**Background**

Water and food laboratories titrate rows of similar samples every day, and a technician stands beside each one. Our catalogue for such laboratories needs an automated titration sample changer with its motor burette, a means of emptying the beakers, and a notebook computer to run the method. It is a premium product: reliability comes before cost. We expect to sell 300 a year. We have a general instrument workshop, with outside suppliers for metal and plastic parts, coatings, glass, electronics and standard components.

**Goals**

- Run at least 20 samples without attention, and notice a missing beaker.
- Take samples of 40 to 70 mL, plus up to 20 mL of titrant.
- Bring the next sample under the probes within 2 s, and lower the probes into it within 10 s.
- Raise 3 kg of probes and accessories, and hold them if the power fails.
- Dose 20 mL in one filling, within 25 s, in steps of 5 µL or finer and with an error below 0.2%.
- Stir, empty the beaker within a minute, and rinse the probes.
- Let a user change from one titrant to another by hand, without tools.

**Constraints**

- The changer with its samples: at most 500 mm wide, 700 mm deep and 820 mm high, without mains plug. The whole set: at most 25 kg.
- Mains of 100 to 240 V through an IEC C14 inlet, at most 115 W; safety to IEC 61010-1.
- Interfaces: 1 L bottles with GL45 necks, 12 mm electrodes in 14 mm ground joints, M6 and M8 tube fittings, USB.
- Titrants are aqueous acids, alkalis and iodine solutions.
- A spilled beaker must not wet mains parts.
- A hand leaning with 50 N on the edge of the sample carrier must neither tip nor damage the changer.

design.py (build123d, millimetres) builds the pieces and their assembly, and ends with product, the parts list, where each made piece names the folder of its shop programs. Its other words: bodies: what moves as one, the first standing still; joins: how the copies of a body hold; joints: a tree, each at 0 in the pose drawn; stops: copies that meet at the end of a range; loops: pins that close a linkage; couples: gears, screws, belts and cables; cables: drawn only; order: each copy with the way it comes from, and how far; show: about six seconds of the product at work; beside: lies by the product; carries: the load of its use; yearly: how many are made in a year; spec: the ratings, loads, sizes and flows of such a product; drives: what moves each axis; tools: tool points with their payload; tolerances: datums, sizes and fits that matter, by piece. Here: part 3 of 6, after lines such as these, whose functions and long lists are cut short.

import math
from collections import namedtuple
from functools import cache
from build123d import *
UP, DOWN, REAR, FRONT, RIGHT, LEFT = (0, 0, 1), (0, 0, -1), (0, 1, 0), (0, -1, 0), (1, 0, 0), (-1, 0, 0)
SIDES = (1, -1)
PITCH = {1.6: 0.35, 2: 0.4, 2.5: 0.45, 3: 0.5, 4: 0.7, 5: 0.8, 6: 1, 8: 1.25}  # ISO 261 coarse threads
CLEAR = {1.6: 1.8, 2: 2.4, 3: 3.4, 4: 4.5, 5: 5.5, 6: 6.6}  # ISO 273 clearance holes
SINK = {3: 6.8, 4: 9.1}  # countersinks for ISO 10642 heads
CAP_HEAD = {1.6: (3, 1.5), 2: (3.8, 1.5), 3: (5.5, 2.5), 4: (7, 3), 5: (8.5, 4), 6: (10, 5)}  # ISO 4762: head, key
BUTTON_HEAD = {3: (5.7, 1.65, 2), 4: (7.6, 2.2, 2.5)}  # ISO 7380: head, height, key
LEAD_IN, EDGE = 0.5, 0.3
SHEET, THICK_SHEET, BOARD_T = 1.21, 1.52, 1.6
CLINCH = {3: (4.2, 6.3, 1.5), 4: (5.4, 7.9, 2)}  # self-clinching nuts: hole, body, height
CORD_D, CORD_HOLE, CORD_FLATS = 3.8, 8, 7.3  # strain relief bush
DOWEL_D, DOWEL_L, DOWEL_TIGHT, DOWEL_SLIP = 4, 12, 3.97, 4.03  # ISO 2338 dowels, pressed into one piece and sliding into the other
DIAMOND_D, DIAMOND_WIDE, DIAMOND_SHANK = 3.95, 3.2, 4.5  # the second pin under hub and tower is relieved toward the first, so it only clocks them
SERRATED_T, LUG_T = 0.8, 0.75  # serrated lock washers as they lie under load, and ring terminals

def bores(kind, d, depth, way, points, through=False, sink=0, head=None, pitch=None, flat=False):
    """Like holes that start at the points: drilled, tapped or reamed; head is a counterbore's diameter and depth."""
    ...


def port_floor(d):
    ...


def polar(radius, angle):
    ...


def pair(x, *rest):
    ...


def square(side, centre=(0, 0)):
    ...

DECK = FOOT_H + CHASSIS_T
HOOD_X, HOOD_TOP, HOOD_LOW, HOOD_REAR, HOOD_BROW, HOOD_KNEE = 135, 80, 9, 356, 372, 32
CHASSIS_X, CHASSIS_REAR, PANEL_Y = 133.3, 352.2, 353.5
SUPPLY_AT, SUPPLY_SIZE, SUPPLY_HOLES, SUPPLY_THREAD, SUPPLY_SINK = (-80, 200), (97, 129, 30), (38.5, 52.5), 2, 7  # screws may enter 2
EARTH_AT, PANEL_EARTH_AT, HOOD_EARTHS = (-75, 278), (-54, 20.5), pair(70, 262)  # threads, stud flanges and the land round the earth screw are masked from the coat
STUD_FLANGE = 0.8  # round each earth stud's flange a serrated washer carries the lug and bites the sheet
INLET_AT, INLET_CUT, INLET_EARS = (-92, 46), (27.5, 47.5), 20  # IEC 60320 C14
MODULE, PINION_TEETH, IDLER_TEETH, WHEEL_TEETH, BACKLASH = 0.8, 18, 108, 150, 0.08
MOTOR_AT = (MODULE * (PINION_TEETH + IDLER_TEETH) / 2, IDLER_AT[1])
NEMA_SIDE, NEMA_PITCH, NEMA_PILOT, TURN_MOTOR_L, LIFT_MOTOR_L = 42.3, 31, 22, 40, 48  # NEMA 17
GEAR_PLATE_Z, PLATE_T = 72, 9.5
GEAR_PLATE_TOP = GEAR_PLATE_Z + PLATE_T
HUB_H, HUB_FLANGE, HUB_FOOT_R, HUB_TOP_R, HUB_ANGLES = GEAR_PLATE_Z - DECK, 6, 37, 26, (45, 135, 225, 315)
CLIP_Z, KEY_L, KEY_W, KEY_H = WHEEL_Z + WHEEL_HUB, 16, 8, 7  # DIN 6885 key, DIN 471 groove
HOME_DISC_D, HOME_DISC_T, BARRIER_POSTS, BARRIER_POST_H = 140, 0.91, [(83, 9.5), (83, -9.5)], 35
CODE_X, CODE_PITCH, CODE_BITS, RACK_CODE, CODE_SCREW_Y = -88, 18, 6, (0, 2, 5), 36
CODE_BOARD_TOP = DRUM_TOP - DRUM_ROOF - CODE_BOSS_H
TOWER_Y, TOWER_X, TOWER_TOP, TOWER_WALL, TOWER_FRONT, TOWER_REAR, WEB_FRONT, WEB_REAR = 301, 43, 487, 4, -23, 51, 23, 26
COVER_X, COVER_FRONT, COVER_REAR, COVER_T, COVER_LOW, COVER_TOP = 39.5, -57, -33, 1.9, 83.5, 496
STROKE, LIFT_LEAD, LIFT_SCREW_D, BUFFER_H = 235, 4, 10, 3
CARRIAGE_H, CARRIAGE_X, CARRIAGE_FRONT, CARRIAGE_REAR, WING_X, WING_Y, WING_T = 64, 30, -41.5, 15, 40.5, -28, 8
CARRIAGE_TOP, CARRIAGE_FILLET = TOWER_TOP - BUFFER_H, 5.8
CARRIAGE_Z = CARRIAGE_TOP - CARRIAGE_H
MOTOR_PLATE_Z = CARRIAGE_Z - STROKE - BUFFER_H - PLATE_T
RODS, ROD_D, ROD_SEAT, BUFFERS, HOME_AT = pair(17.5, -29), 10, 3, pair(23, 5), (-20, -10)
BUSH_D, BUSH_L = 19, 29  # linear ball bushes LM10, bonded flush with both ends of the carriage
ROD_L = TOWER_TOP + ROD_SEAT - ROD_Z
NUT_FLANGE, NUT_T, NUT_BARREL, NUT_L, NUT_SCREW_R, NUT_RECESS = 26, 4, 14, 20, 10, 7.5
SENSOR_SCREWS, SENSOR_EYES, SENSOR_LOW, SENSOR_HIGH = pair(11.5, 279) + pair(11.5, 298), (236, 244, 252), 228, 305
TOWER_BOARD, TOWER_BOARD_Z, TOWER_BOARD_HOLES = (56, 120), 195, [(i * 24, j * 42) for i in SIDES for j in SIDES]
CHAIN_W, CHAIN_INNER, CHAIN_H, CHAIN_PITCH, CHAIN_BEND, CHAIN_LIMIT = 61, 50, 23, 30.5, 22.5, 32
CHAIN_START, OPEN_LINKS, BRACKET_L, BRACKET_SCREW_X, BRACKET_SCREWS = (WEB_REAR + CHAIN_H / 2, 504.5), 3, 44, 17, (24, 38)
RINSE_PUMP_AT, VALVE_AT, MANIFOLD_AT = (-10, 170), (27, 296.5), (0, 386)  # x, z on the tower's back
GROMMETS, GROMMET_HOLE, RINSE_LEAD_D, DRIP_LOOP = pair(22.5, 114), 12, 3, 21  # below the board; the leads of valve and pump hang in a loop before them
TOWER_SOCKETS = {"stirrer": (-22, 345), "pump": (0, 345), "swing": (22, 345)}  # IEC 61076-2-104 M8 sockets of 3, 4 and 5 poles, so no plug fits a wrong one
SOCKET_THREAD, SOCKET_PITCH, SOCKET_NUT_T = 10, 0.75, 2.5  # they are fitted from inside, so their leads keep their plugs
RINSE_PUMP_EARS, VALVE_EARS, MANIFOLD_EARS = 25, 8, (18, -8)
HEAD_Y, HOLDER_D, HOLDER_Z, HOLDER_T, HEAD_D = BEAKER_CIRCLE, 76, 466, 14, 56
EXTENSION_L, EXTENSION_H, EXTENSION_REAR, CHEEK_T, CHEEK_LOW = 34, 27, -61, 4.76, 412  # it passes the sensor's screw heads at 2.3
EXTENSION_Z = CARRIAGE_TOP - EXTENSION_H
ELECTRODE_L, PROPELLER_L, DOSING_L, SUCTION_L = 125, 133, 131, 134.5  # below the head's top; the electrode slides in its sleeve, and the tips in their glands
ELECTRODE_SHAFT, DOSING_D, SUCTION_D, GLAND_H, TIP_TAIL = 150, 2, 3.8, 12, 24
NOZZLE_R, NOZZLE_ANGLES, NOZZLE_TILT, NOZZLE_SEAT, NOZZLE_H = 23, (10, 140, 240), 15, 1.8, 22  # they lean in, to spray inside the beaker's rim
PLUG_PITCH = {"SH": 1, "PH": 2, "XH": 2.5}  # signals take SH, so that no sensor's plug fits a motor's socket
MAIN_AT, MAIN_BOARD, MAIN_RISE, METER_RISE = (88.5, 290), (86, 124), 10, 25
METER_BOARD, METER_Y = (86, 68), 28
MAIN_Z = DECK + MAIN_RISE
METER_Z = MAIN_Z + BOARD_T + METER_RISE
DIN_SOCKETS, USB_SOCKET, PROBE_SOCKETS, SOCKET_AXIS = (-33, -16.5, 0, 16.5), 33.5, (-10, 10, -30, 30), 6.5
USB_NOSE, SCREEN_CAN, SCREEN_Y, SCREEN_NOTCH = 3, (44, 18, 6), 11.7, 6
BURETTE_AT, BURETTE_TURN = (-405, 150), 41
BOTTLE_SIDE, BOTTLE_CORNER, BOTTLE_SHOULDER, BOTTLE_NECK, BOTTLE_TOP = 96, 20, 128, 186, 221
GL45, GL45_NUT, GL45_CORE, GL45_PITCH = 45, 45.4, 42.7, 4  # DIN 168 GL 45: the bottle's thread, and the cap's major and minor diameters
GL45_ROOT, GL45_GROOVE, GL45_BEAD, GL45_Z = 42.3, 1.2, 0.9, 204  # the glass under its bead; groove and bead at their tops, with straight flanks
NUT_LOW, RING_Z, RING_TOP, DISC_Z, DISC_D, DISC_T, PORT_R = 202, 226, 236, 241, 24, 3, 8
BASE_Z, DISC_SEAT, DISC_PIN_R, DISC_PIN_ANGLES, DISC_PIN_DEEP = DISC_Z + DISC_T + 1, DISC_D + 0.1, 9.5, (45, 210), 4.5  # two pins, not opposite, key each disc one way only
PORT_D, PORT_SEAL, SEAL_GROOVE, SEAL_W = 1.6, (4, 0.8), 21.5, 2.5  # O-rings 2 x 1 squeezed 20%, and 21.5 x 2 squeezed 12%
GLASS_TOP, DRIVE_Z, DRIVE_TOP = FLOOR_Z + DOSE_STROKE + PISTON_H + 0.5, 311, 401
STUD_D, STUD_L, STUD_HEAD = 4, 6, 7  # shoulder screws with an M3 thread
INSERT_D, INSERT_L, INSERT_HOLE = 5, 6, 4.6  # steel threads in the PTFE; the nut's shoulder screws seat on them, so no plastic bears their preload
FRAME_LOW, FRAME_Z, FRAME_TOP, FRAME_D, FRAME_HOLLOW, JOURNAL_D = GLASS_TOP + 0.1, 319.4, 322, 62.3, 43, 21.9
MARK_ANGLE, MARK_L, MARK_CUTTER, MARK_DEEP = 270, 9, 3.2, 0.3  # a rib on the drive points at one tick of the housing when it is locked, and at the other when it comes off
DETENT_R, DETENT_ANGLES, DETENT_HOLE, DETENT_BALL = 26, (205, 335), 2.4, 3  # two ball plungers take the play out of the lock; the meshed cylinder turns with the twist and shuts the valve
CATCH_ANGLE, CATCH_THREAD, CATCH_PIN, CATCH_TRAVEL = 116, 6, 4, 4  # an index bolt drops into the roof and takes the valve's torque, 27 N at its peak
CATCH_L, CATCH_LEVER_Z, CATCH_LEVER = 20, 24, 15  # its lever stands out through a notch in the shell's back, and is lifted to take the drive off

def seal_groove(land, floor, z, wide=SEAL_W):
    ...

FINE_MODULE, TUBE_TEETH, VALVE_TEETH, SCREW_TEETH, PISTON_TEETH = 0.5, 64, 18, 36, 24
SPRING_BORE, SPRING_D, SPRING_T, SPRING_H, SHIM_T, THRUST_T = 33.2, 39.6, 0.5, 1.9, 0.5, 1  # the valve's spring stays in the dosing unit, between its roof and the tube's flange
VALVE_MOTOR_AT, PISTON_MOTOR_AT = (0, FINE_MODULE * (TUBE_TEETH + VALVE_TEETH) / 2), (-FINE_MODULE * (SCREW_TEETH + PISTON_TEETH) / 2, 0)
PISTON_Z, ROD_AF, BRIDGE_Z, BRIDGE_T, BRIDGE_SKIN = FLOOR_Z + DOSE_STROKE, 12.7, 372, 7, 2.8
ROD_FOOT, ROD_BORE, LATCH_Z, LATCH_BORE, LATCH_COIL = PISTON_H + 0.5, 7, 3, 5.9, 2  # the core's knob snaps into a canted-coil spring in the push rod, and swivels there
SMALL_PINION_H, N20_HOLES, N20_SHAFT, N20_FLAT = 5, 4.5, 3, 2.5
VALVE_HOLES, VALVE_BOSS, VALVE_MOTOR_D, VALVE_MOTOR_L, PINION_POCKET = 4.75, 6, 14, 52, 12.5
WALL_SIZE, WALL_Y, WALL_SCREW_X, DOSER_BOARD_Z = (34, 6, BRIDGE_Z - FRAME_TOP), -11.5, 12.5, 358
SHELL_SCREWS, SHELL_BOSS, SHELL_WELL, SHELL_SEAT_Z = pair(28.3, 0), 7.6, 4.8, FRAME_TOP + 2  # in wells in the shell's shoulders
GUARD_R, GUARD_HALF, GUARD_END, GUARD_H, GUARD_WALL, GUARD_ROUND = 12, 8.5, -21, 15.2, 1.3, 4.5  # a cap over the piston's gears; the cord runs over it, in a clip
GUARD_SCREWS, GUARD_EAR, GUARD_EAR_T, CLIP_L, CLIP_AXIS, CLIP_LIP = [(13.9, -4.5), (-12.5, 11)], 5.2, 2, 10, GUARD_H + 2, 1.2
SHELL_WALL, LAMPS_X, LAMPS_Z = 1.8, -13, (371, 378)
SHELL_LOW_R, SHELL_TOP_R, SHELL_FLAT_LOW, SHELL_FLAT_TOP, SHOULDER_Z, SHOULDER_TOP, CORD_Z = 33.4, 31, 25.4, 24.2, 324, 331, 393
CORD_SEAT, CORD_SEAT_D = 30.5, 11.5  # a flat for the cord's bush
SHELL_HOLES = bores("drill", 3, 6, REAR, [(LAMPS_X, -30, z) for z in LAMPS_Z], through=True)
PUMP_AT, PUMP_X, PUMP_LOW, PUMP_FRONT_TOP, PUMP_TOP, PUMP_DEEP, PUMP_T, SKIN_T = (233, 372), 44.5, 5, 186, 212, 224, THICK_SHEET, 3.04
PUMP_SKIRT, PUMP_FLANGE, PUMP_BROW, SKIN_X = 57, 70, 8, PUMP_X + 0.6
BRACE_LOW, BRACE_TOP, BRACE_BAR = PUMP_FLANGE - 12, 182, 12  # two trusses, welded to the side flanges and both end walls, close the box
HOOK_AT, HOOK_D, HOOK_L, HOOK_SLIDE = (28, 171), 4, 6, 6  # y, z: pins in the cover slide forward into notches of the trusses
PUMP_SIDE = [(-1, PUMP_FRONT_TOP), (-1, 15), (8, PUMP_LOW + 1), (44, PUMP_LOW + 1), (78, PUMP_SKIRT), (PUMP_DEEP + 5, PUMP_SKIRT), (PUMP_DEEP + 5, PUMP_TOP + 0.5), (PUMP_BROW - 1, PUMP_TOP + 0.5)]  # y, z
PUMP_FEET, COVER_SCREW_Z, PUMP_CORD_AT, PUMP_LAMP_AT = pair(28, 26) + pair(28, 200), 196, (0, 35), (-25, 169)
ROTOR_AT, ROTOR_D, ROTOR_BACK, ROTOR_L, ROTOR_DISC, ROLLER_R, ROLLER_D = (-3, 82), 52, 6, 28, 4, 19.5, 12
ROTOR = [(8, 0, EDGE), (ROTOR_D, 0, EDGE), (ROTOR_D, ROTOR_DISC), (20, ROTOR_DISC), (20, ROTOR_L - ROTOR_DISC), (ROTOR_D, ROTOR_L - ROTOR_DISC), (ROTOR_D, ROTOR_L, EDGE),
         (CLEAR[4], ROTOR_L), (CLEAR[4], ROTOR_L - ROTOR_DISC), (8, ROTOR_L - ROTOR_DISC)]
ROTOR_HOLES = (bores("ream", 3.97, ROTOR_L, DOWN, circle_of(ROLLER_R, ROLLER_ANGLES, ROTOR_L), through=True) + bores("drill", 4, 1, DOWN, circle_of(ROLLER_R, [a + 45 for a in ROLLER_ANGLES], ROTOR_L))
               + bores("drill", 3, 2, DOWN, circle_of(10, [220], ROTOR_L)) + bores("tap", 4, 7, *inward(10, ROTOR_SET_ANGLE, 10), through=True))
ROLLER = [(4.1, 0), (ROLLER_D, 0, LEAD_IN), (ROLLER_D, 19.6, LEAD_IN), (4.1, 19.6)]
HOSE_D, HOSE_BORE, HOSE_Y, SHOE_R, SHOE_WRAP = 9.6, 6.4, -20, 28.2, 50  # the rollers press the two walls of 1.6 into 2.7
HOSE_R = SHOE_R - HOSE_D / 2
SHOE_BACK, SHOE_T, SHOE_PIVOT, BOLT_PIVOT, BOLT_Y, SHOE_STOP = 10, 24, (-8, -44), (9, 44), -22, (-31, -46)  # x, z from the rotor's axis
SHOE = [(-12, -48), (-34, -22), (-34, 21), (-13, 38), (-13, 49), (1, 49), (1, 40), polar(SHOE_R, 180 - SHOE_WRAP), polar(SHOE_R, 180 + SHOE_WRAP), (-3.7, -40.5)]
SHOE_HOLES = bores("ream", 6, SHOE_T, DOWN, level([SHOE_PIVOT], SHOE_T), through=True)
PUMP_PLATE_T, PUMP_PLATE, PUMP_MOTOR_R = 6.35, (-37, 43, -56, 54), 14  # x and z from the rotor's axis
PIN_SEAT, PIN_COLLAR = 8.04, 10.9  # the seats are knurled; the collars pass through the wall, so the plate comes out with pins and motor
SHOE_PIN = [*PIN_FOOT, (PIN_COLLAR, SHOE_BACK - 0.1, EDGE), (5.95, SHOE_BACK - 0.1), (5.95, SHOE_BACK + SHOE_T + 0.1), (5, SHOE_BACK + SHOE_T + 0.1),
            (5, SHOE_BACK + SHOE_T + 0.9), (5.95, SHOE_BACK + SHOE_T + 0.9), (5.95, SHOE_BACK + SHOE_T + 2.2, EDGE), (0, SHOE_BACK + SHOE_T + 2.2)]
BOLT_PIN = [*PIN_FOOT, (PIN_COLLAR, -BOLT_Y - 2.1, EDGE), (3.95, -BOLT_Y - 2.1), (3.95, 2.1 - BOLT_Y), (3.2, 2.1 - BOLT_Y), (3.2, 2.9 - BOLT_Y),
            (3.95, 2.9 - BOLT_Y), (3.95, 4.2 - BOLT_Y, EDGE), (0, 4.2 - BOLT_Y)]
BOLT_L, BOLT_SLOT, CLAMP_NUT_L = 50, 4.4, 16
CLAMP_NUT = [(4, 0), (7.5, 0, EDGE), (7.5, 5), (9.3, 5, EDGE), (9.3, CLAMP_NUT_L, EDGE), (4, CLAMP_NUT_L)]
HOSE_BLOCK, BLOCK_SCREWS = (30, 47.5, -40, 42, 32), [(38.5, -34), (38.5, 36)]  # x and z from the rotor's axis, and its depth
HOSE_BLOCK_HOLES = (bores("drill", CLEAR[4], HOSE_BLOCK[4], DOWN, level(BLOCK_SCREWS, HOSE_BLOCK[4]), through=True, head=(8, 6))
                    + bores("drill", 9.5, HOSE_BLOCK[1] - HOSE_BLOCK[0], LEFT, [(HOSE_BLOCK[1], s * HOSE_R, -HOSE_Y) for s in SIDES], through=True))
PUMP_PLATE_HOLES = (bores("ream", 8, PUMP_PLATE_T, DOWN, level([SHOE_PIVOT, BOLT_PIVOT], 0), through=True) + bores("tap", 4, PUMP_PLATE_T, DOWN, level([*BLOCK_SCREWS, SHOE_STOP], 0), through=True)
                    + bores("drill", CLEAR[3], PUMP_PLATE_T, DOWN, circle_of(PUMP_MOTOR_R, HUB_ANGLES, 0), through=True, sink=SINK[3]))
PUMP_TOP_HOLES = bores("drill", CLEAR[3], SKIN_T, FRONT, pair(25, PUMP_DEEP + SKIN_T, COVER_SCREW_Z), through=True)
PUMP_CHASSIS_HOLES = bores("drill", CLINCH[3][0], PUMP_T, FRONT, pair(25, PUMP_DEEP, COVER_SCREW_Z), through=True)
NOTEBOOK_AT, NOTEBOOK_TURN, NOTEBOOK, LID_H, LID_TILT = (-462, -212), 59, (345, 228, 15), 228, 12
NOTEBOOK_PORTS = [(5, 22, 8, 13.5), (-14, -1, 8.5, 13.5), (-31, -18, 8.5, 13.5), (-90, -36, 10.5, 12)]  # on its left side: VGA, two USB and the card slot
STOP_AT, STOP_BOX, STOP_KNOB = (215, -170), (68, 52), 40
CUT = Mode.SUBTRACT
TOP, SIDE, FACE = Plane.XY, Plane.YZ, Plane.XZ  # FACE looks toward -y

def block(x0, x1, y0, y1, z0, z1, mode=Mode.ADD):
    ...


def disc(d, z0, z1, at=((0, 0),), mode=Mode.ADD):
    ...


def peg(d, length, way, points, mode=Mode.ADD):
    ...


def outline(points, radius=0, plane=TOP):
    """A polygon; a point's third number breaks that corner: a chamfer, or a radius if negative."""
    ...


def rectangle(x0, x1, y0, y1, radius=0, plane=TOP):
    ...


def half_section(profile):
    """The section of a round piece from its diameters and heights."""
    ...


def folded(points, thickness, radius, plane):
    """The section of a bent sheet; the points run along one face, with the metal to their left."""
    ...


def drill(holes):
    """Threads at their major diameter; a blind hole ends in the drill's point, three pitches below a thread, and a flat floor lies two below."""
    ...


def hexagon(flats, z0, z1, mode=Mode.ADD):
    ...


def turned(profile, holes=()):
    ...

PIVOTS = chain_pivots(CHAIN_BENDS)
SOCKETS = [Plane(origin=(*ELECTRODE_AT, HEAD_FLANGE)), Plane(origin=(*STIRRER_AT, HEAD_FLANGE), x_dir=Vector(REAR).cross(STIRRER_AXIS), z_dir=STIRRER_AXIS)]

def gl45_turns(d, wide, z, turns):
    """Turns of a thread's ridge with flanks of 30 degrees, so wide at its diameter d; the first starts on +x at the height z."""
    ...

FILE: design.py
def guard_body(inset):
    radius, half, high, corner = GUARD_R - inset, GUARD_HALF - inset, GUARD_H - inset, inset - GUARD_ROUND
    with BuildPart() as body:
        revolve(half_section([(0, 0), (2 * radius, 0), (2 * radius, high, corner), (0, high)]), Axis.Z)
        extrude(outline([(-half, 0), (half, 0), (half, high, corner), (-half, high, corner)], plane=SIDE), amount=-GUARD_END, dir=LEFT)
    return body.part


def make_gear_guard():
    with BuildPart() as guard:
        with BuildSketch():
            for ear in GUARD_SCREWS:
                SlotCenterPoint(Vector(ear) / 2, ear, GUARD_EAR)
        extrude(amount=GUARD_EAR_T)
        add(guard_body(0))
        add(guard_body(GUARD_WALL), mode=CUT)
        block(-CORD_D / 2 - CLIP_LIP, CORD_D / 2 + CLIP_LIP, -CLIP_L / 2, CLIP_L / 2, GUARD_H, CLIP_AXIS + CLIP_LIP)
        peg(CORD_D, CLIP_L, REAR, [(0, -CLIP_L / 2, CLIP_AXIS)], CUT)
        disc(CLEAR[2], 0, GUARD_EAR_T, GUARD_SCREWS, CUT)
    return guard.part


def shell_body(inset):
    low, top, high = SHELL_LOW_R - inset, SHELL_TOP_R - inset, DRIVE_TOP - inset
    side = [(SHELL_LOW_R + 2, DRIVE_Z), (SHELL_LOW_R + 2, SHOULDER_Z - 2 - 1.3 * inset), (SHELL_FLAT_LOW - inset, SHOULDER_TOP - inset / 2, -9 - inset), (SHELL_FLAT_TOP - inset, high)]
    with BuildPart() as body:
        revolve(half_section([(0, DRIVE_Z), (2 * low, DRIVE_Z), (2 * top, high, inset - 2), (0, high)]), Axis.Z)
        extrude(outline(side + [(-p[0], *p[1:]) for p in side[::-1]], plane=FACE), amount=SHELL_LOW_R, both=True, mode=Mode.INTERSECT)  # flats that sweep out to the shoulders
    return body.part


def cord_hole(plane):
    with BuildSketch(plane) as hole:
        Circle(CORD_HOLE / 2)
        Rectangle(CORD_HOLE + 1, CORD_FLATS, mode=Mode.INTERSECT)
    return hole.sketch


def cord_way(reach):
    with BuildPart() as way:
        peg(CORD_SEAT_D, reach, REAR, [(0, CORD_SEAT, CORD_Z)])
        extrude(cord_hole(Plane(origin=(0, CORD_SEAT, CORD_Z), x_dir=RIGHT, z_dir=FRONT)), amount=4)
    return way.part


def catch_notch():
    half, top = CATCH_PIN / 2 + 0.4, FRAME_LOW + CATCH_LEVER_Z + CATCH_PIN + CATCH_TRAVEL
    plane = Plane(origin=(*polar(DETENT_R, CATCH_ANGLE), 0), x_dir=(*polar(1, CATCH_ANGLE + 90), 0), z_dir=(*polar(1, CATCH_ANGLE), 0))
    with BuildPart() as notch:
        extrude(outline([(-half - 0.6, DRIVE_Z), (half + 0.6, DRIVE_Z), (half, top, -2), (-half, top, -2)], plane=plane), amount=10)
    return notch.part


def shell_hollow():
    with BuildPart() as hollow:
        add([shell_body(SHELL_WALL), catch_notch()])
        with BuildSketch(TOP.offset(FRAME_TOP)), Locations(*SHELL_SCREWS):  # bosses that stand on the frame
            Circle(SHELL_BOSS / 2)
        extrude(amount=SHOULDER_TOP + 6 - FRAME_TOP, taper=-1, mode=CUT)
    return hollow.part


def make_drive_shell(drilled=True):
    with BuildPart() as shell:
        add(shell_body(0))
        with BuildSketch(TOP.offset(DRIVE_Z)), Locations(polar(SHELL_LOW_R - 0.4, MARK_ANGLE)):
            Rectangle(1.6, 1.6)
        extrude(amount=MARK_L, taper=1.5)
        add([shell_hollow(), cord_way(4)], mode=CUT)
        with BuildSketch(TOP.offset(SHELL_SEAT_Z)), Locations(*SHELL_SCREWS):
            Circle(SHELL_WELL / 2)
        extrude(amount=SHOULDER_TOP + 4 - SHELL_SEAT_Z, taper=-1, mode=CUT)
        disc(CLEAR[2], FRAME_TOP, SHELL_SEAT_Z, SHELL_SCREWS, CUT)
        drill(SHELL_HOLES if drilled else [])
    return shell.part


# ---- Pump unit
def from_rotor(points):
    return [(ROTOR_AT[0] + x, ROTOR_AT[1] + z) for x, z in points]


def make_pump_chassis():
    near, far = 14.5, PUMP_DEEP - 5.5
    with BuildPart() as chassis:
        extrude(folded([(0, PUMP_FRONT_TOP), (0, 15), (10, PUMP_LOW), (PUMP_DEEP, PUMP_LOW), (PUMP_DEEP, PUMP_TOP - 6)], PUMP_T, PUMP_T, SIDE), amount=PUMP_X, both=True)
        for side in SIDES:  # bend reliefs
            block(side * (PUMP_X - 4), side * PUMP_X, near - 2, far + 2, PUMP_LOW, PUMP_LOW + PUMP_T, CUT)
        extrude(folded([(-PUMP_X, PUMP_FLANGE), (-PUMP_X, PUMP_LOW), (PUMP_X, PUMP_LOW), (PUMP_X, PUMP_FLANGE)], PUMP_T, PUMP_T, FACE.offset(-near)), amount=far - near, dir=REAR)
        with BuildSketch(FACE):
            for d, spots in ((12, [(0, 0)]), (PIN_COLLAR + 0.5, [SHOE_PIVOT, BOLT_PIVOT]), (CLEAR[4], [*BLOCK_SCREWS, SHOE_STOP])):
                with Locations(*from_rotor(spots)):
                    Circle(d / 2)
            with Locations(PUMP_LAMP_AT):
                Rectangle(8, 5)
        extrude(amount=-PUMP_T, mode=CUT)
        extrude(cord_hole(Plane(origin=(PUMP_CORD_AT[0], PUMP_DEEP, PUMP_CORD_AT[1]), x_dir=RIGHT, z_dir=FRONT)), amount=PUMP_T, mode=CUT)
        drill(PUMP_CHASSIS_HOLES)
    return chassis.part


def make_pump_brace():
    front, rear, (hook_y, hook_z), wide = PUMP_T, PUMP_DEEP - PUMP_T, HOOK_AT, HOOK_D + 0.4
    y0, y1, z0, z1, bar = front + BRACE_BAR, rear - BRACE_BAR, BRACE_LOW + BRACE_BAR, BRACE_TOP - BRACE_BAR, BRACE_BAR
    with BuildPart() as brace:
        with BuildSketch():
            add(rectangle(front, rear, BRACE_LOW, BRACE_TOP))
            add(outline([(y0, z0), (y1 - bar, z0), (y0, z1 - bar)], 3), mode=CUT)
            add(outline([(y1, z0 + bar / 2), (y1, z1), (y0 + 5 * bar, z1), (y0 + 3 * bar, z1 - 2 * bar)], 3), mode=CUT)
            with Locations((hook_y + HOOK_SLIDE / 2, hook_z)):
                SlotCenterToCenter(HOOK_SLIDE + 1, wide, mode=CUT)
            add(rectangle(hook_y + HOOK_SLIDE - wide / 2, hook_y + HOOK_SLIDE + wide, hook_z - wide / 2, BRACE_TOP), mode=CUT)
        extrude(amount=PUMP_T)
    return brace.part


def make_pump_cover_top():
    with BuildPart() as top:
        extrude(folded([(PUMP_DEEP + SKIN_T, COVER_SCREW_Z - 7), (PUMP_DEEP + SKIN_T, PUMP_TOP), (PUMP_BROW, PUMP_TOP), (-0.6, PUMP_FRONT_TOP + 1.1)], SKIN_T, SKIN_T, SIDE), amount=SKIN_X, both=True)
        drill(PUMP_TOP_HOLES)
    return top.part


def make_pump_cover_side():
    with BuildPart() as side:
        extrude(outline(PUMP_SIDE, 2), amount=SKIN_T)
    return side.part


def make_pump_plate():
    with BuildPart() as plate:
        extrude(rectangle(*PUMP_PLATE, 4), amount=-PUMP_PLATE_T)
        disc(18.2, -PUMP_PLATE_T, 0, mode=CUT)
        drill(PUMP_PLATE_HOLES)
    return plate.part


def make_pump_rotor():
    return turned(ROTOR, ROTOR_HOLES)


def make_roller():
    return turned(ROLLER)

def make_pressure_shoe():
    radii = (0, -6, -6, -6, -1.5, -1.5, -3, 0, 0, 0)
    with BuildPart() as shoe:
        extrude(outline([(x, y, r) for (x, y), r in zip(SHOE, radii)]), amount=SHOE_T)
        disc(12, 0, SHOE_T, [SHOE_PIVOT])
        disc(2 * SHOE_R, 0, SHOE_T, mode=CUT)
        block(-20, 5, BOLT_PIVOT[1] - 2, 55, -BOLT_Y - SHOE_BACK - BOLT_SLOT / 2, -BOLT_Y - SHOE_BACK + BOLT_SLOT / 2, CUT)  # slot for the swing bolt
        drill(SHOE_HOLES)
    return shoe.part


def make_shoe_pin():
    return turned(SHOE_PIN)


def make_bolt_pin():
    return turned(BOLT_PIN)


def make_clamp_nut():
    return turned(CLAMP_NUT)


def make_hose_block():
    x0, x1, y0, y1, deep = HOSE_BLOCK
    with BuildPart() as holder:
        extrude(rectangle(x0, x1, y0, y1, 2), amount=deep)
        with BuildSketch(TOP.offset(deep)):
            with Locations((BLOCK_SCREWS[0][0], (BLOCK_SCREWS[0][1] + BLOCK_SCREWS[1][1]) / 2)):
                SlotCenterToCenter(BLOCK_SCREWS[1][1] - BLOCK_SCREWS[0][1], 8, rotation=90)
        extrude(amount=-2, mode=CUT)
        drill(HOSE_BLOCK_HOLES)
    return holder.part


# ---- Standard parts
@cache
def screw(name):
    """The origin is the middle of the face that bears on the work; the shank points to -z."""
    kind, size = name.split(" M")
    d, length = map(float, size.split("x"))
    tip = [(0, -length), (d, -length, 0.12 * d)]
    if kind == "ISO4762":
        head, key = CAP_HEAD[d]
        top, profile = d, [(d, 0), (head, 0), (head, d, 0.1 * d)]
    elif kind == "ISO7380":
        head, top, key = BUTTON_HEAD[d]
        profile = [(d, 0), (head, 0), (head, 0.15 * top), (0.82 * head, 0.7 * top), (0.5 * head, top)]
    elif kind == "ISO10642":
        top, key, profile = 0, BUTTON_HEAD[d][2], [(d, -0.62 * d), (2.24 * d, 0)]
    else:
        top, key, profile = 0, d / 2, [(d, 0)]
    with BuildPart() as part:
        revolve(half_section([*tip, *profile, (0, top)]), Axis.Z)
        hexagon(key, top - 0.4 * d, top, CUT)
    return part.part


def ring(bore, outside, low, high):
    return turned([(bore, low), (outside, low), (outside, high), (bore, high)])


def hex_nut(d, flats, high):
    with BuildPart() as nut:
        hexagon(flats, 0, high)
        disc(d, 0, high, mode=CUT)
    return nut.part


def bearing_rings(bore, outside, wide):
    split = bore + 0.32 * (outside - bore)
    return ring(bore, split, 0, wide), turned([(split + 0.6, 0), (outside, 0, EDGE), (outside, wide, EDGE), (split + 0.6, wide)])


def retaining_ring(groove, outside, thick, gap):
    with BuildPart() as clip:
        add(ring(groove, outside, 0, thick))
        block(0, outside, -gap / 2, gap / 2, 0, thick, CUT)
    return clip.part


def pin(d, length):
    return turned([(0, 0), (d, 0, 0.08 * d), (d, length, 0.08 * d), (0, length)])


def make_diamond_pin():
    """Four flats at 60 degrees leave its head two lands, on +y and -y."""
    tip, long = DIAMOND_WIDE / 2, DIAMOND_WIDE / 2 * math.tan(math.radians(60))
    with BuildPart() as diamond:
        revolve(half_section([(0, 0), (DOWEL_D, 0, EDGE), (DOWEL_D, DIAMOND_SHANK), (DIAMOND_D, DIAMOND_SHANK), (DIAMOND_D, DOWEL_L, LEAD_IN), (0, DOWEL_L)]), Axis.Z)
        with BuildSketch(TOP.offset(DIAMOND_SHANK)):
            Circle(DOWEL_D)
            add(outline([(tip, 0), (0, long), (-tip, 0), (0, -long)]), mode=CUT)
        extrude(amount=DOWEL_L - DIAMOND_SHANK, mode=CUT)
    return diamond.part


def standoff_thread(high):
    return min(6, 0.75 * high)


def standoff(high):
    with BuildPart() as post:
        revolve(half_section([(0, -6), (3, -6, EDGE), (3, -0.75), (2.35, -0.75), (2.35, 0), (6.49, 0, 0.44), (6.49, high, 0.44), (0, high)]), Axis.Z)
        extrude(outline([polar(5.5 / math.sqrt(3), 30 + 60 * k) for k in range(6)]), amount=high + 6, both=True, mode=Mode.INTERSECT)
        disc(3, high - standoff_thread(high), high, mode=CUT)
    return post.part


def flanged_bush(bore, long, flange):
    return turned([(bore + 0.04, 1 - long), (bore + 2, 1 - long, EDGE), (bore + 2, 0), (flange, 0), (flange, 1), (bore + 0.04, 1, EDGE)])


def ball_bush():
    grooves = [point for z in (4.15, BUSH_L - 4.15) for point in seal_groove(BUSH_D, BUSH_D - 1, z, 1.3)]
    return turned([(ROD_D + 0.04, 0), (BUSH_D, 0, 0.4), *grooves, (BUSH_D, BUSH_L, 0.4), (ROD_D + 0.04, BUSH_L)])


def serrated_washer(bore, outside):
    with BuildPart() as washer:
        add(ring(bore, outside, 0, SERRATED_T))
        with PolarLocations(outside / 2, 12):
            Box(outside / 4, 0.4, 3 * SERRATED_T, mode=CUT)
    return washer.part


def weld_stud():
    return turned([(0, 0), (5.5, 0), (5.5, STUD_FLANGE), (4, STUD_FLANGE), (4, 10, 0.4), (0, 10)])


def shoulder_screw():
    """The shoulder's end lies on z = 0, and the thread points to -z."""
    with BuildPart() as stud:
        revolve(half_section([(0, -7), (3, -7, EDGE), (3, -1.5), (2.2, -1.5), (2.2, 0), (STUD_D, 0), (STUD_D, STUD_L), (STUD_HEAD, STUD_L), (STUD_HEAD, STUD_L + 3, EDGE), (0, STUD_L + 3)]), Axis.Z)
        hexagon(2, STUD_L + 1.5, STUD_L + 3, CUT)
    return stud.part


def plunger_body():
    """Its nose lies on z = 0, and the ball stands out toward +z."""
    with BuildPart() as body:
        revolve(half_section([(0, -12), (5, -12, 0.4), (5, 0, 0.4), (2.8, 0), (2.8, -0.2), (3.1, -0.2), (3.1, -7.4), (0, -7.4)]), Axis.Z)
        block(-3, 3, -0.4, 0.4, -12, -11.1, CUT)
    return body.part


def make_catch_body():
    """Its nose lies on z = 0, and the pin stands out toward -z."""
    with BuildPart() as body:
        revolve(half_section([(0, 0), (CATCH_THREAD, 0, 0.4), (CATCH_THREAD, CATCH_L - 5), (0, CATCH_L - 5)]), Axis.Z)
        hexagon(CATCH_THREAD + 0.1, CATCH_L - 5, CATCH_L)
        disc(CATCH_PIN + 0.06, 0, CATCH_L, mode=CUT)
    return body.part


def make_catch_bolt():
    with BuildPart() as bolt:
        with BuildLine(FACE):
            FilletPolyline((0, -CATCH_TRAVEL), (0, CATCH_LEVER_Z), (CATCH_LEVER, CATCH_LEVER_Z), radius=3)
        with BuildSketch(TOP.offset(-CATCH_TRAVEL)):
            Circle(CATCH_PIN / 2)
        sweep()
        chamfer(bolt.edges().sort_by(Axis.Z)[0], LEAD_IN)
    return bolt.part


def make_thread_insert():
    return turned([(3, -INSERT_L), (INSERT_D, -INSERT_L, 0.4), (INSERT_D, 0), (3, 0)])


def cable_bush(hole, long):
    return turned([(hole - 2, -long, -0.4), (hole + 0.04, -long, EDGE), (hole + 0.04, 0), (hole + 3, 0), (hole + 3, 1.2, EDGE), (hole - 2, 1.2, -0.8)])


def pad(d, high):
    return turned([(0, -high), (0.84 * d, -high), (d, 0), (0, 0)])


def make_grommet():
    """It is slit on one side, and goes over the lead once the plug has passed the panel."""
    return turned([(RINSE_LEAD_D, -3.5, -0.4), (15, -3.5, -0.8), (15, -1.5, -0.8), (GROMMET_HOLE, -1.5), (GROMMET_HOLE, 0), (16, 0, -0.8), (16, 2, -0.8), (RINSE_LEAD_D, 2, -0.4)])


def make_circlip():
    inner, lug, wide, gap = 13.3, 4.7, 4, 4.2
    across = (gap + wide) / 2
    with BuildPart() as clip:
        with BuildSketch() as flat:
            with Locations((0, 0.64)):
                Circle(inner + 2.56)
            with Locations(*pair(across, -0.6 * inner)):
                Rectangle(wide, inner + lug, align=(Align.CENTER, Align.MAX))
            Circle(inner + lug, mode=Mode.INTERSECT)
            Circle(inner, mode=CUT)
            Rectangle(gap, inner + 2 * lug, align=(Align.CENTER, Align.MAX), mode=CUT)
            fillet(flat.vertices(), 0.48)
            with Locations(*pair(across, -math.sqrt((inner + lug - 2) ** 2 - across**2))):
                Circle(1, mode=CUT)
        extrude(amount=1.5)
    return clip.part


def knurled_screw(d, long, head, high):
    with BuildPart() as knob:
        revolve(half_section([(0, -long), (d, -long, 0.5), (d, 0), (0.75 * head, 0), (0.75 * head, 0.3 * high), (head, 0.3 * high, 0.6), (head, high, 1), (0, high)]), Axis.Z)
        disc(head / 10, 0.3 * high, high, [polar(head / 2 + 0.2, 20 * k) for k in range(18)], CUT)
    return knob.part


def tube_nut(d, bore, high=9):
    """Its nose ends in the tube's flange, on the port's floor; its head stays clear of the face."""
    nose = d - PITCH[d] - 0.2
    return turned([(bore, -port_floor(d)), (nose, -port_floor(d)), (nose, -2 * d), (d, -2 * d, EDGE), (d, 1), (d + 2, 1, EDGE), (d + 2, high, EDGE), (bore, high)])


def o_ring(bore, cord):
    with BuildPart() as seal:
        Torus((bore + cord) / 2, cord / 2)
    return seal.part


def clinch_nut(d):
    hole, body, high = CLINCH[d]
    return turned([(d, -0.9), (hole, -0.9), (hole, 0), (body, 0), (body, high), (d, high)])


def spring_pin(d, long):
    with BuildPart() as roll:
        revolve(half_section([(0.6 * d, -long), (d, -long, 0.1 * d), (d, 0, 0.1 * d), (0.6 * d, 0)]), Axis.Z)
        block(-0.06 * d, 0.06 * d, -d, 0, -long, 0, CUT)
    return roll.part


def make_cord_bush():
    with BuildPart() as bush:
        revolve(half_section([(0, -7.2), (CORD_HOLE - 1.8, -7.2), (CORD_HOLE + 1, -1.7), (CORD_HOLE - 0.2, -1.7), (CORD_HOLE - 0.2, 0), (0, 0)]), Axis.Z)
        block(-6, 6, 0.1 - CORD_FLATS / 2, CORD_FLATS / 2 - 0.1, -8, 0, Mode.INTERSECT)
        block(-6, 6, -0.15, 0.15, -8, 0, CUT)  # its halves spring together to pass the hole
        add(turned([(0, 0), (11, 0), (11, 4.8, -0.8), (0, 4.8)]))
        block(-6, 6, -4.85, 4.85, -8, 5, Mode.INTERSECT)
        disc(CORD_D, -8, 5, mode=CUT)
    return bush.part


def make_key():
    with BuildPart() as key:
        with BuildSketch():
            SlotOverall(KEY_L, KEY_W)
        extrude(amount=KEY_H)
    return key.part


def make_locknut():
    with BuildPart() as nut:
        revolve(half_section([(20, 0), (32, 0, 0.5), (32, 4.5), (26, 6), (20, 6)]), Axis.Z)
        with PolarLocations(16, 4):
            Box(4, 4, 12, mode=CUT)
    return nut.part


def make_ring_terminal():
    with BuildPart() as terminal:
        disc(8, 0, LUG_T)
        block(0, 8, -1.6, 1.6, 0, LUG_T)
        peg(4.3, 10, RIGHT, [(7, 0, 2.15)])
        disc(4.3, 0, LUG_T, mode=CUT)
    return terminal.part


def make_wave_washer():
    wave = (SPRING_H - SPRING_T) / 2
    rims = [Edge.make_spline([(*polar(r, 10 * k), wave + wave * math.cos(math.radians(30 * k))) for k in range(36)], periodic=True) for r in (SPRING_BORE / 2, SPRING_D / 2)]
    with BuildPart() as washer:
        extrude(Face.make_surface_from_curves(*rims), amount=SPRING_T, dir=UP)
    return washer.part


def make_eye_bolt():
    with BuildPart() as bolt:
        disc(8, -2, 2)
        peg(4, BOLT_L, LEFT, [(0, 0, 0)])
        disc(4, -2, 2, mode=CUT)
    return bolt.part


# ---- Bought units, by their outsides
def stepper_case(long, shaft):
    with BuildPart() as case:
        for z0, z1, corner in ((-8, 0, 4.5), (9 - long, -8, 6), (-long, 9 - long, 4.5)):
            extrude(outline([(x, y, corner) for x, y in (square(NEMA_SIDE)[k] for k in (0, 2, 3, 1))], plane=TOP.offset(z0)), amount=z1 - z0)
        disc(NEMA_PILOT, 0, 2)
        disc(shaft + 0.1, -20, 2, mode=CUT)
        disc(3, -4.5, 0, square(NEMA_PITCH), CUT)
        block(-8, 8, -NEMA_SIDE / 2 - 6, -NEMA_SIDE / 2, 1.5 - long, 7.5 - long)  # keyed plug of the leads
    return case.part


def flatted_shaft(d, low, high, flat, flat_long, tapped=0):
    with BuildPart() as shaft:
        revolve(half_section([(0, low), (d, low), (d, high, EDGE), (0, high)]), Axis.Z)
        block(-d, d, flat - d / 2, d, high - flat_long, high, CUT)
        if tapped:
            disc(tapped, high - 10, high, mode=CUT)
    return shaft.part


def make_lift_screw():
    top = TOWER_TOP - MOTOR_PLATE_Z
    return turned([(0, -19.9), (LIFT_SCREW_D, -19.9), (LIFT_SCREW_D, top - 1, 1), (6, top - 1), (6, top + 8, LEAD_IN), (0, top + 8)])


def make_lift_nut():
    with BuildPart() as nut:
        revolve(half_section([(LIFT_SCREW_D + 0.1, 0), (NUT_FLANGE, 0), (NUT_FLANGE, NUT_T), (NUT_BARREL, NUT_T), (NUT_BARREL, NUT_L, LEAD_IN), (LIFT_SCREW_D + 0.1, NUT_L)]), Axis.Z)
        disc(CLEAR[3], 0, NUT_T, [polar(NUT_SCREW_R, a) for a in HUB_ANGLES], CUT)
    return nut.part


def make_guide_rod():
    return turned([(0, 10), (5, 10), (5, 0), (ROD_D, 0, LEAD_IN), (ROD_D, ROD_L, LEAD_IN), (5, ROD_L), (5, ROD_L - 10), (0, ROD_L - 10)])


def make_piston_motor():
    with BuildPart() as motor:
        disc(12, -24, -9)
        block(-6, 6, -5, 5, -24, 0, Mode.INTERSECT)
        block(-6, 6, -5, 5, -9, 0)
        block(-6, 6, -5, 5, -26, -24)  # encoder board
        disc(9, -32, -26)
        disc(4, 0, 0.8)
        disc(N20_SHAFT + 0.1, -6, 0.8, mode=CUT)
        disc(1.6, -1.5, 0, pair(N20_HOLES, 0), CUT)
    return motor.part


def make_valve_motor():
    with BuildPart() as motor:
        revolve(half_section([(0, -VALVE_MOTOR_L), (VALVE_MOTOR_D, -VALVE_MOTOR_L, LEAD_IN), (VALVE_MOTOR_D, 0), (VALVE_BOSS, 0), (VALVE_BOSS, 1), (N20_SHAFT + 0.1, 1), (N20_SHAFT + 0.1, -6), (0, -6)]), Axis.Z)
        disc(1.6, -3, 0, pair(VALVE_HOLES, 0), CUT)
    return motor.part


def make_pump_motor():
    with BuildPart() as motor:
        revolve(half_section([(0, -88), (12, -88), (12, -85), (35.6, -85, 1), (35.6, -34), (36, -34), (36, 0, LEAD_IN), (18, 0), (18, 2), (8.1, 2), (8.1, -15), (0, -15)]), Axis.Z)
        disc(3, -6, 0, [polar(PUMP_MOTOR_R, a) for a in HUB_ANGLES], CUT)
        for side in SIDES:
            block(side * 12 - 1.4, side * 12 + 1.4, -0.4, 0.4, -91, -85)
    return motor.part


def make_power_supply():
    wide, long, high = SUPPLY_SIZE
    with BuildPart() as supply:
        block(-wide / 2, wide / 2, -long / 2, long / 2 - 17, 0, high)
        block(-wide / 2, wide / 2, -long / 2, long / 2, 0, 6)
        block(-34, 34, long / 2 - 17, long / 2 - 2, 0, 19)
        for k in range(8):
            block(9.5 * k - 34, 9.5 * k - 32.5, long / 2 - 17, long / 2 - 2, 19, 25)
        disc(6, 19, 21.5, [(9.5 * k - 28.5, long / 2 - 9) for k in range(7)])
        for k in range(9):
            block(9 * k - 38, 9 * k - 34, -55, 38, high - 1, high, CUT)
        disc(3, 0, SUPPLY_THREAD, [(i * SUPPLY_HOLES[0], j * SUPPLY_HOLES[1]) for i in SIDES for j in SIDES], CUT)
    return supply.part


def make_mains_inlet():
    with BuildPart() as inlet:
        extrude(outline([(25, -4), (25, 4), (15.5, 12), (15.5, 25.7), (-15.5, 25.7), (-15.5, 12), (-25, 4), (-25, -4), (-15.5, -12), (-15.5, -25.7), (15.5, -25.7), (15.5, -12)], 2), amount=3)
        extrude(rectangle(-13.6, 13.6, -23.6, 23.6, 1.5), amount=-24)
        extrude(outline([(-12, -21.5), (12, -21.5), (12, -10), (7.5, -5.5), (-7.5, -5.5), (-12, -10)], plane=TOP.offset(3)), amount=-17, mode=CUT)
        for x, y in ((-7, -15.5), (7, -15.5), (0, -11.5)):
            block(x - 1, x + 1, y - 2, y + 2, -14, 0)
        block(-11, 11, -3, 3.5, 3, 3.6)  # fuse drawer
        extrude(outline([(-8, 3), (8, 3), (8, 4), (-8, 6.5)], plane=FACE.offset(-14)), amount=6, both=True)  # rocker
        for x, y in ((-7, 14), (7, 14), (0, -11.5)):
            block(x - 2.4, x + 2.4, y - 0.4, y + 0.4, -32, -24)
        drill(bores("drill", CLEAR[3], 3, DOWN, pair(INLET_EARS, 0, 3), through=True, sink=SINK[3]))
    return inlet.part


def header(kind):
    """A keyed side-entry board socket with its plug in; the lead leaves toward -y."""
    pitch, ways = PLUG_PITCH[kind[:2]], int(kind[2:])
    half, high = (ways + 1) * pitch / 2, 2 * pitch + 0.8
    with BuildPart() as socket:
        block(-half, half, -3.1 * pitch, 0.65 * pitch, 0, high)
        block(0.5 - half, half - 0.5, -4 * pitch, -3.1 * pitch, 0.3, high - 0.3)
        block(-0.5, 0.5, -3.1 * pitch, -pitch, high - 0.4, high, CUT)
    return socket.part


def make_terminal_block():
    with BuildPart() as terminal:
        block(-5.1, 5.1, -4, 4, 0, 10)
        disc(3.6, 8.5, 10, pair(2.54, 0), CUT)
        peg(2.8, 4, REAR, pair(2.54, -4, 3.5), CUT)
    return terminal.part


def round_socket(wide, nose, bore, core):
    """A right-angle board socket; its mouth faces +y and its face lies on y = 0."""
    with BuildPart() as socket:
        block(-wide / 2, wide / 2, -13, 0, 0, 13)
        peg(nose, 3.5, REAR, [(0, 0, SOCKET_AXIS)])
        peg(bore, 9, FRONT, [(0, 3.5, SOCKET_AXIS)], CUT)
        peg(core, 8, REAR, [(0, -5.5, SOCKET_AXIS)])
    return socket.part


def make_latch_spring():
    with BuildPart() as spring:
        with BuildSketch(FACE), Locations(((LATCH_BORE + LATCH_COIL) / 2, 0)):
            Circle(LATCH_COIL / 2)
            Circle(LATCH_COIL / 2 - 0.2, mode=CUT)
            Rectangle(LATCH_COIL, 0.1, rotation=45, align=Align.MIN, mode=CUT)
        revolve(axis=Axis.Z, revolution_arc=340)  # a cut length, with open ends
    return spring.part


def make_usb_socket():
    with BuildPart() as socket:
        block(-6.6, 6.6, -14, USB_NOSE, 0, 15.4)
        for z in (1, 9.4):
            block(-6.2, 6.2, -6, USB_NOSE, z, z + 5.1, CUT)
            block(-5.5, 5.5, -6, 2.5, z + 2.6, z + 4.4)
    return socket.part


def make_screen_can():
    x, y, high = SCREEN_CAN[0] / 2, SCREEN_CAN[1] / 2, SCREEN_CAN[2]
    with BuildPart() as can:
        block(-x, x, -y, y, 0, high)
        block(0.3 - x, x - 0.3, 0.3 - y, y - 0.3, 0, high - 0.3, CUT)
        block(PROBE_SOCKETS[0] - SCREEN_NOTCH / 2, PROBE_SOCKETS[0] + SCREEN_NOTCH / 2, 0, y, 0, 1, CUT)  # over the guarded track
    return can.part


def make_light_barrier():
    with BuildPart() as barrier:
        block(-4, 4, -13, 13, 0, 3)
        block(-19, -4, -3, 3, -2.5, 6.5)
        block(-19, -10, -3, 3, 0, 4, CUT)
        block(-10, 8, -3.5, 3.5, 3, 8.5)  # its socket
        disc(CLEAR[3], 0, 3, [(0, y) for _, y in BARRIER_POSTS], CUT)
    return barrier.part


def make_beaker_sensor():
    with BuildPart() as sensor:
        block(-16, 16, 0, 8, 0, SENSOR_HIGH - SENSOR_LOW)
        peg(4, COVER_T, FRONT, [(0, 0, z - SENSOR_LOW) for z in SENSOR_EYES])
        peg(3, 6, REAR, [(x, 0, z - SENSOR_LOW) for x, z in SENSOR_SCREWS], CUT)
    return sensor.part


def make_rinse_pump():
    with BuildPart() as pump:
        block(-15, 15, 0, 4, -30, 30)
        block(-15, 15, 4, 34, -6, 30)
        block(-17, 17, 4, 38, 30, 44)
        disc(30, -46, -6, [(0, 19)])
        disc(6, 44, 54, pair(9, 21))  # inlet and outlet
        peg(3, 4, REAR, [(0, 0, s * RINSE_PUMP_EARS) for s in SIDES], CUT)
        peg(3, 6, REAR, [(0, 0, RINSE_PUMP_EARS)], CUT)
    return pump.part


def make_rinse_valve():
    with BuildPart() as valve:
        block(-14, 14, 0, 24, -13.5, 13.5)
        peg(22, 30, LEFT, [(-14, 12, 0)])
        disc(6, -21, 21, [(0, 14)])
        peg(3, 6, REAR, [(0, 0, s * VALVE_EARS) for s in SIDES], CUT)
    return valve.part


def panel_socket(*poles):
    """Its flange seals on the panel's back, at z = 0; the angles of its poles are its coding."""
    with BuildPart() as socket:
        revolve(half_section([(0, -10), (SOCKET_THREAD, -10, LEAD_IN), (SOCKET_THREAD, -2), (13, -2), (13, 0), (SOCKET_THREAD, 0), (SOCKET_THREAD, 8, 0.4), (8, 8), (8, 1), (5.4, 1), (5.4, 7.5), (0, 7.5)]), Axis.Z)
        disc(1, 3, 7.5, [polar(1.7, a) for a in poles], CUT)
    return socket.part


def chain_end(z, d, low, high, mode=Mode.ADD):
    """A round leaf, pin or bore of both side plates, from x = low to high, about the pivot at z."""
    for side in SIDES:
        peg(d, high - low, (side, 0, 0), [(side * low, 0, z)], mode)


def chain_link(first=True, last=True, closed=True):
    """A link along z from its pivot; -y is the inside of the bend. Its faces meet the next link's when straight and at the full bend."""
    half, inner, outer = CHAIN_H / 2, CHAIN_INNER / 2, CHAIN_W / 2
    middle, gap = (inner + outer) / 2, half * math.tan(math.radians(CHAIN_LIMIT / 2)) + 0.1
    near, far = (0, CHAIN_PITCH) if first and last else (0, BRACKET_L) if first else (-BRACKET_L, 0)
    start = [(-half, near + gap), (0, near + 0.1), (half, near + 0.1)] if first else [(-half, near), (4 - half, near), (half, near + 26)]
    end = [(half, far - 0.1), (0, far - 0.1), (-half, far - gap)] if last else [(half, far - 26), (4 - half, far), (-half, far)]
    with BuildPart() as link:
        for side in SIDES:
            extrude(outline(start + end, plane=SIDE.offset(side * inner)), amount=outer - inner, dir=(side, 0, 0))
        if first:
            chain_end(near, 16.4, inner, middle + 0.1, CUT)
            chain_end(near, 16, middle + 0.1, outer)
            chain_end(near, 6.1, inner, outer, CUT)
        if last:
            chain_end(far, 16.4, middle - 0.1, outer, CUT)
            chain_end(far, 16, inner, middle - 0.1)
            chain_end(far, 6, inner, outer - 0.4)
        if first and last:
            block(-inner, inner, -half, 2.5 - half, 7, far - 7)
            if closed:
                block(-inner, inner, half - 2.5, half, 8, far - 8)
        else:
            way = 1 if first else -1
            block(-inner, inner, -half, 2.5 - half, way * 13, way * BRACKET_L)
            peg(CLEAR[4], 2.5, REAR, [p for z in BRACKET_SCREWS for p in pair(BRACKET_SCREW_X, -half, way * z)], CUT)
    return link.part


def make_propeller():
    with BuildPart() as propeller:
        revolve(half_section([(0, -PROPELLER_L), (7, -PROPELLER_L, 1), (8, -32), (3.92, -32), (3.92, -42), (0, -42)]), Axis.Z)
        with PolarLocations(6.3, 3), Locations(Location((0, 0, 3.5 - PROPELLER_L), (35, 0, 0))):
            Box(7, 6, 1.4)
    return propeller.part


def make_spray_nozzle():
    return turned([(2, -26), (4, -26), (4, -12), (6, -12, EDGE), (6, 0), (8, 1), (8, NOZZLE_H, 1), (2, NOZZLE_H)])


def tip_gland(d, tip):
    return turned([(tip, -2 * d), (d, -2 * d, EDGE), (d, 0), (d + 2, 0), (d + 2, GLAND_H, 1), (tip, GLAND_H)])


def make_electrode_head():
    low = ELECTRODE_SHAFT - ELECTRODE_L
    return turned([(0, low), (14, low), (14, low + 20), (11, low + 24), (11, 114), (12.5, 114), (12.5, 146), (7, 152), (0, 152)])


def make_bottle():
    with BuildPart() as bottle:
        revolve(half_section([(0, 0), (120, 0, -12), (120, BOTTLE_SHOULDER + 14, -40), (50, BOTTLE_NECK - 2, -10), (50, 191), (56, 192, -1), (56, 197, -1), (GL45_ROOT, 199),
                              (GL45_ROOT, BOTTLE_TOP), (0, BOTTLE_TOP)]), Axis.Z)
        extrude(rectangle(-BOTTLE_SIDE / 2, BOTTLE_SIDE / 2, -BOTTLE_SIDE / 2, BOTTLE_SIDE / 2, BOTTLE_CORNER), amount=BOTTLE_TOP, mode=Mode.INTERSECT)
        with BuildPart(mode=CUT):
            revolve(half_section([(0, 5), (114, 5, -9), (114, BOTTLE_SHOULDER + 12, -37), (30, BOTTLE_NECK, -10), (30, BOTTLE_TOP), (0, BOTTLE_TOP)]), Axis.Z)
            extrude(rectangle(3 - BOTTLE_SIDE / 2, BOTTLE_SIDE / 2 - 3, 3 - BOTTLE_SIDE / 2, BOTTLE_SIDE / 2 - 3, BOTTLE_CORNER - 3), amount=BOTTLE_TOP, mode=Mode.INTERSECT)
        for turn in gl45_turns(GL45, GL45_BEAD, GL45_Z - 0.25, 3):  # the tight nut bears on its lower flank
            add(turn)
    return bottle.part


def ceramic_disc(ports, back):
    with BuildPart() as ceramic:
        disc(DISC_D, 0, DISC_T)
        disc(PORT_D, 0, DISC_T, [polar(PORT_R, a) for a in ports], CUT)
        disc(2.05, back - 1.7, back + 1.7, [polar(DISC_PIN_R, a) for a in DISC_PIN_ANGLES], CUT)
    return ceramic.part


def make_absorber_tube():
    with BuildPart() as tube:
        revolve(half_section([(2, -12), (6, -12, EDGE), (6, 0), (10, 0), (10, 15, 2), (0, 15), (0, 10), (2, 10)]), Axis.Z)
        add(Plane(origin=(0, 0, 9), z_dir=(*polar(1, -56), 0)) * turned([(0, 3), (9, 3), (9, 12), (15, 16), (15.5, 80), (17, 80), (17, 86, 1), (3, 86), (3, 80), (0, 80)]))
    return tube.part


def make_pump_hose():
    reach = HOSE_BLOCK[1]
    with BuildPart() as hose:
        with BuildSketch(SIDE):
            with Locations((HOSE_R, 0)):
                Circle(HOSE_D / 2)
                Circle(HOSE_BORE / 2, mode=CUT)
        revolve(axis=Axis.Z, revolution_arc=180)
        ends = [(0, side * HOSE_R, 0) for side in SIDES]
        peg(HOSE_D, reach, RIGHT, ends)
        peg(HOSE_BORE, reach, RIGHT, ends, CUT)
    return hose.part


def make_pump_lamp():
    with BuildPart() as lamp:
        block(-5, 5, -3.5, 3.5, 0, 1.2)
        block(-4.02, 4.02, -2.52, 2.52, -12, 0)
        block(-2.5, 2.5, -1.2, 1.2, 1.2, 1.8)
    return lamp.part


def make_notebook_base():
    wide, deep, high = NOTEBOOK
    with BuildPart() as base:
        extrude(rectangle(-wide / 2, wide / 2, -deep / 2, deep / 2, 10), amount=high)
        chamfer(base.edges().group_by(Axis.Z)[0], 7)
        extrude(rectangle(-146, 146, -24, 88, 3, TOP.offset(high)), amount=-1.5, mode=CUT)
        extrude(rectangle(-52, 52, -104, -34, 3, TOP.offset(high)), amount=-0.8, mode=CUT)
        for x in (-52, 1):
            for y in (-103, -46):
                block(x + 1, x + 50, y, y + 11, high - 0.8, high)
        block(-140, 140, 91, 96, high - 0.4, high, CUT)  # speaker strip
        for y0, y1, z0, z1 in NOTEBOOK_PORTS:
            block(-wide / 2, 8 - wide / 2, y0, y1, z0, z1, CUT)
        block(-156, -133, -deep / 2, 1 - deep / 2, 11, 13, CUT)  # window of the status lamps
        block(-18, 18, -deep / 2, 2 - deep / 2, high - 2.5, high, CUT)  # finger notch
    return base.part


def make_notebook_keys():
    with BuildPart() as keys:
        extrude(rectangle(-145.5, 145.5, -23.5, 87.5, 3), amount=0.4)
        with BuildSketch(TOP.offset(0.4)):
            with Locations((0, 41)), GridLocations(19.2, 18.4, 15, 5):
                Rectangle(16, 15)
            for x, wide in ((-134.4, 16), (-115.2, 16), (-96, 16), (-76.8, 16), (-14, 102), (57.6, 16), (76.8, 16), (96, 16), (115.2, 16), (134.4, 16)):
                with Locations((x, -14.2)):
                    Rectangle(wide, 15)
        extrude(amount=1.6)
    return keys.part


def make_notebook_lid():
    with BuildPart() as lid:
        extrude(rectangle(-NOTEBOOK[0] / 2, NOTEBOOK[0] / 2, 0, LID_H, 9), amount=-7)
        block(-158, 158, 26, LID_H - 23, -1, 0, CUT)
        disc(6, -0.6, 0, [(0, LID_H - 12)], CUT)
        for side in SIDES:
            block(side * 110, side * 145, -4, 0, -7, -1)
    return lid.part


def make_stop_box():
    wide, high = STOP_BOX
    with BuildPart() as box:
        extrude(rectangle(-wide / 2, wide / 2, -wide / 2, wide / 2, 4), amount=high)
    return box.part


def make_stop_knob():
    return turned([(0, 0), (24, 0), (24, 10), (STOP_KNOB, 14), (STOP_KNOB, 24, -3), (0, 24)])


# ---- Where the copies stand
def facing(way, points, frame=Location()):
    """Places for screws and fittings that point along way."""
    return [frame * Plane(origin=p, z_dir=-Vector(way)).location for p in points]


def standing(points, frame=Location()):
    return [frame * Pos(*p) for p in points]


def into(holes, frame=Location(), back=0):
    """Places for the screws of these holes: on the face or in the counterbore, or back from it by the thickness of what they hold."""
    return [facing(h.way, [Vector(h.at) + Vector(h.way) * ((h.head[1] if h.head else 0) - back)], frame)[0] for h in holes]


def those(holes, kind, d):
    return [h for h in holes if (h.kind, h.d) == (kind, d)]


def dowels(holes, frame, proud):
    """Places for the dowels of the reamed holes among these, standing proud of the holes' mouths."""
    return [frame * Plane(origin=Vector(h.at) - Vector(h.way) * proud, z_dir=h.way).location for h in holes if h.kind == "ream" and abs(h.d - DOWEL_D) < 0.1]


def spot(place, x=0, y=0, z=0):
    return tuple((place * Pos(x, y, z)).position)


def heading(place, way=UP):
    return tuple(Vector(spot(place, *way)) - place.position)

TOWER = Pos(0, TOWER_Y, 0)
TOWER_BACK = TOWER * Pos(0, TOWER_REAR, 0)
TOWER_FOOT, CARRIAGE_AT, MOTOR_PLATE_AT, TOP_PLATE_AT = (TOWER * Pos(0, 0, z) for z in (DECK, CARRIAGE_Z, MOTOR_PLATE_Z, TOWER_TOP))
EXTENSION_AT, POST_AT = TOWER * Pos(0, EXTENSION_REAR, EXTENSION_Z), TOWER * Pos(0, EXTENSION_REAR, CARRIAGE_TOP)
HOLDER_AT, HEAD_AT = Pos(0, HEAD_Y, HOLDER_Z), Pos(0, HEAD_Y, HOLDER_Z + HOLDER_T)
ELECTRODE, STIRRER = (HEAD_AT * socket.location for socket in SOCKETS)
LINKS = [TOWER * Pos(0, y, z) * Rot(slope, 0, 0) for y, z, slope in PIVOTS]
CLOSED_LINKS = len(LINKS) - 1 - OPEN_LINKS
CHEEKS = [TOWER * Plane(origin=(x, 0, CHEEK_LOW), x_dir=REAR, z_dir=RIGHT).location for x in (WING_X, -WING_X - CHEEK_T)]
MANIFOLD_PLACE = TOWER_BACK * Pos(MANIFOLD_AT[0], 0, MANIFOLD_AT[1])
RINSE_PUMP, RINSE_VALVE = (TOWER_BACK * Pos(x, 0, z) for x, z in (RINSE_PUMP_AT, VALVE_AT))
REAR_SOCKETS = facing(FRONT, [(x, -THICK_SHEET, z) for x, z in TOWER_SOCKETS.values()], TOWER_BACK)
TURN_MOTOR_AT, PINION_AT = (Pos(*MOTOR_AT, GEAR_PLATE_Z) * Rot(0, 0, turn) for turn in (-90, 180 / PINION_TEETH))
INLET = Plane(origin=(INLET_AT[0], PANEL_Y + SHEET, INLET_AT[1]), x_dir=LEFT, z_dir=REAR).location
MAIN, METER = Pos(*MAIN_AT, MAIN_Z), Pos(MAIN_AT[0], MAIN_AT[1] + METER_Y, METER_Z)
TOWER_CARD = TOWER * Plane(origin=(0, WEB_REAR + 6, TOWER_BOARD_Z), x_dir=LEFT, z_dir=REAR).location
CODE_CARD = Pos(CODE_X, 0, CODE_BOARD_TOP) * Rot(180, 0, 0)
BARRIER = Pos(BARRIER_POSTS[0][0], 0, GEAR_PLATE_TOP + BARRIER_POST_H)
EARTH_STUD = Pos(*EARTH_AT, DECK)  # the inlet's earth lies lowest, under a nut of its own
BOND_Z = 2 * SERRATED_T + LUG_T + 3.2
EARTH_LUGS = [EARTH_STUD * Pos(0, 0, z) * Rot(0, 0, turn) for z, turn in [(SERRATED_T, 80), *[(BOND_Z + LUG_T * k, turn) for k, turn in enumerate((130, 50, 180, 5))]]]
PANEL_EARTH = Plane(origin=(PANEL_EARTH_AT[0], PANEL_Y - STUD_FLANGE, PANEL_EARTH_AT[1]), x_dir=LEFT, z_dir=FRONT).location
HOOD_LUGS = [Plane(origin=(*at, HOOD_TOP - SHEET - STUD_FLANGE), x_dir=FRONT, z_dir=DOWN).location for at in HOOD_EARTHS]
STUD_FEET = [lug * Pos(0, 0, -STUD_FLANGE) for lug in (PANEL_EARTH, *HOOD_LUGS)]
EARTH_STACKS = [lug * Pos(0, 0, LUG_T) for lug in (EARTH_LUGS[0], EARTH_LUGS[-1], PANEL_EARTH, *HOOD_LUGS)]
BURETTE = Pos(*BURETTE_AT, 0) * Rot(0, 0, BURETTE_TURN)
DOSER_CARD = BURETTE * Plane(origin=(0, WALL_Y - WALL_SIZE[1] / 2 - 3, DOSER_BOARD_Z), x_dir=RIGHT, z_dir=FRONT).location
VALVE_MOTOR = BURETTE * Pos(*VALVE_MOTOR_AT, FRAME_TOP) * Rot(180, 0, 0)
PISTON_MOTOR = BURETTE * Pos(*PISTON_MOTOR_AT, BRIDGE_Z + BRIDGE_T - BRIDGE_SKIN)
PISTON_SHAFT = PISTON_MOTOR * Rot(0, 0, 180 / PISTON_TEETH)
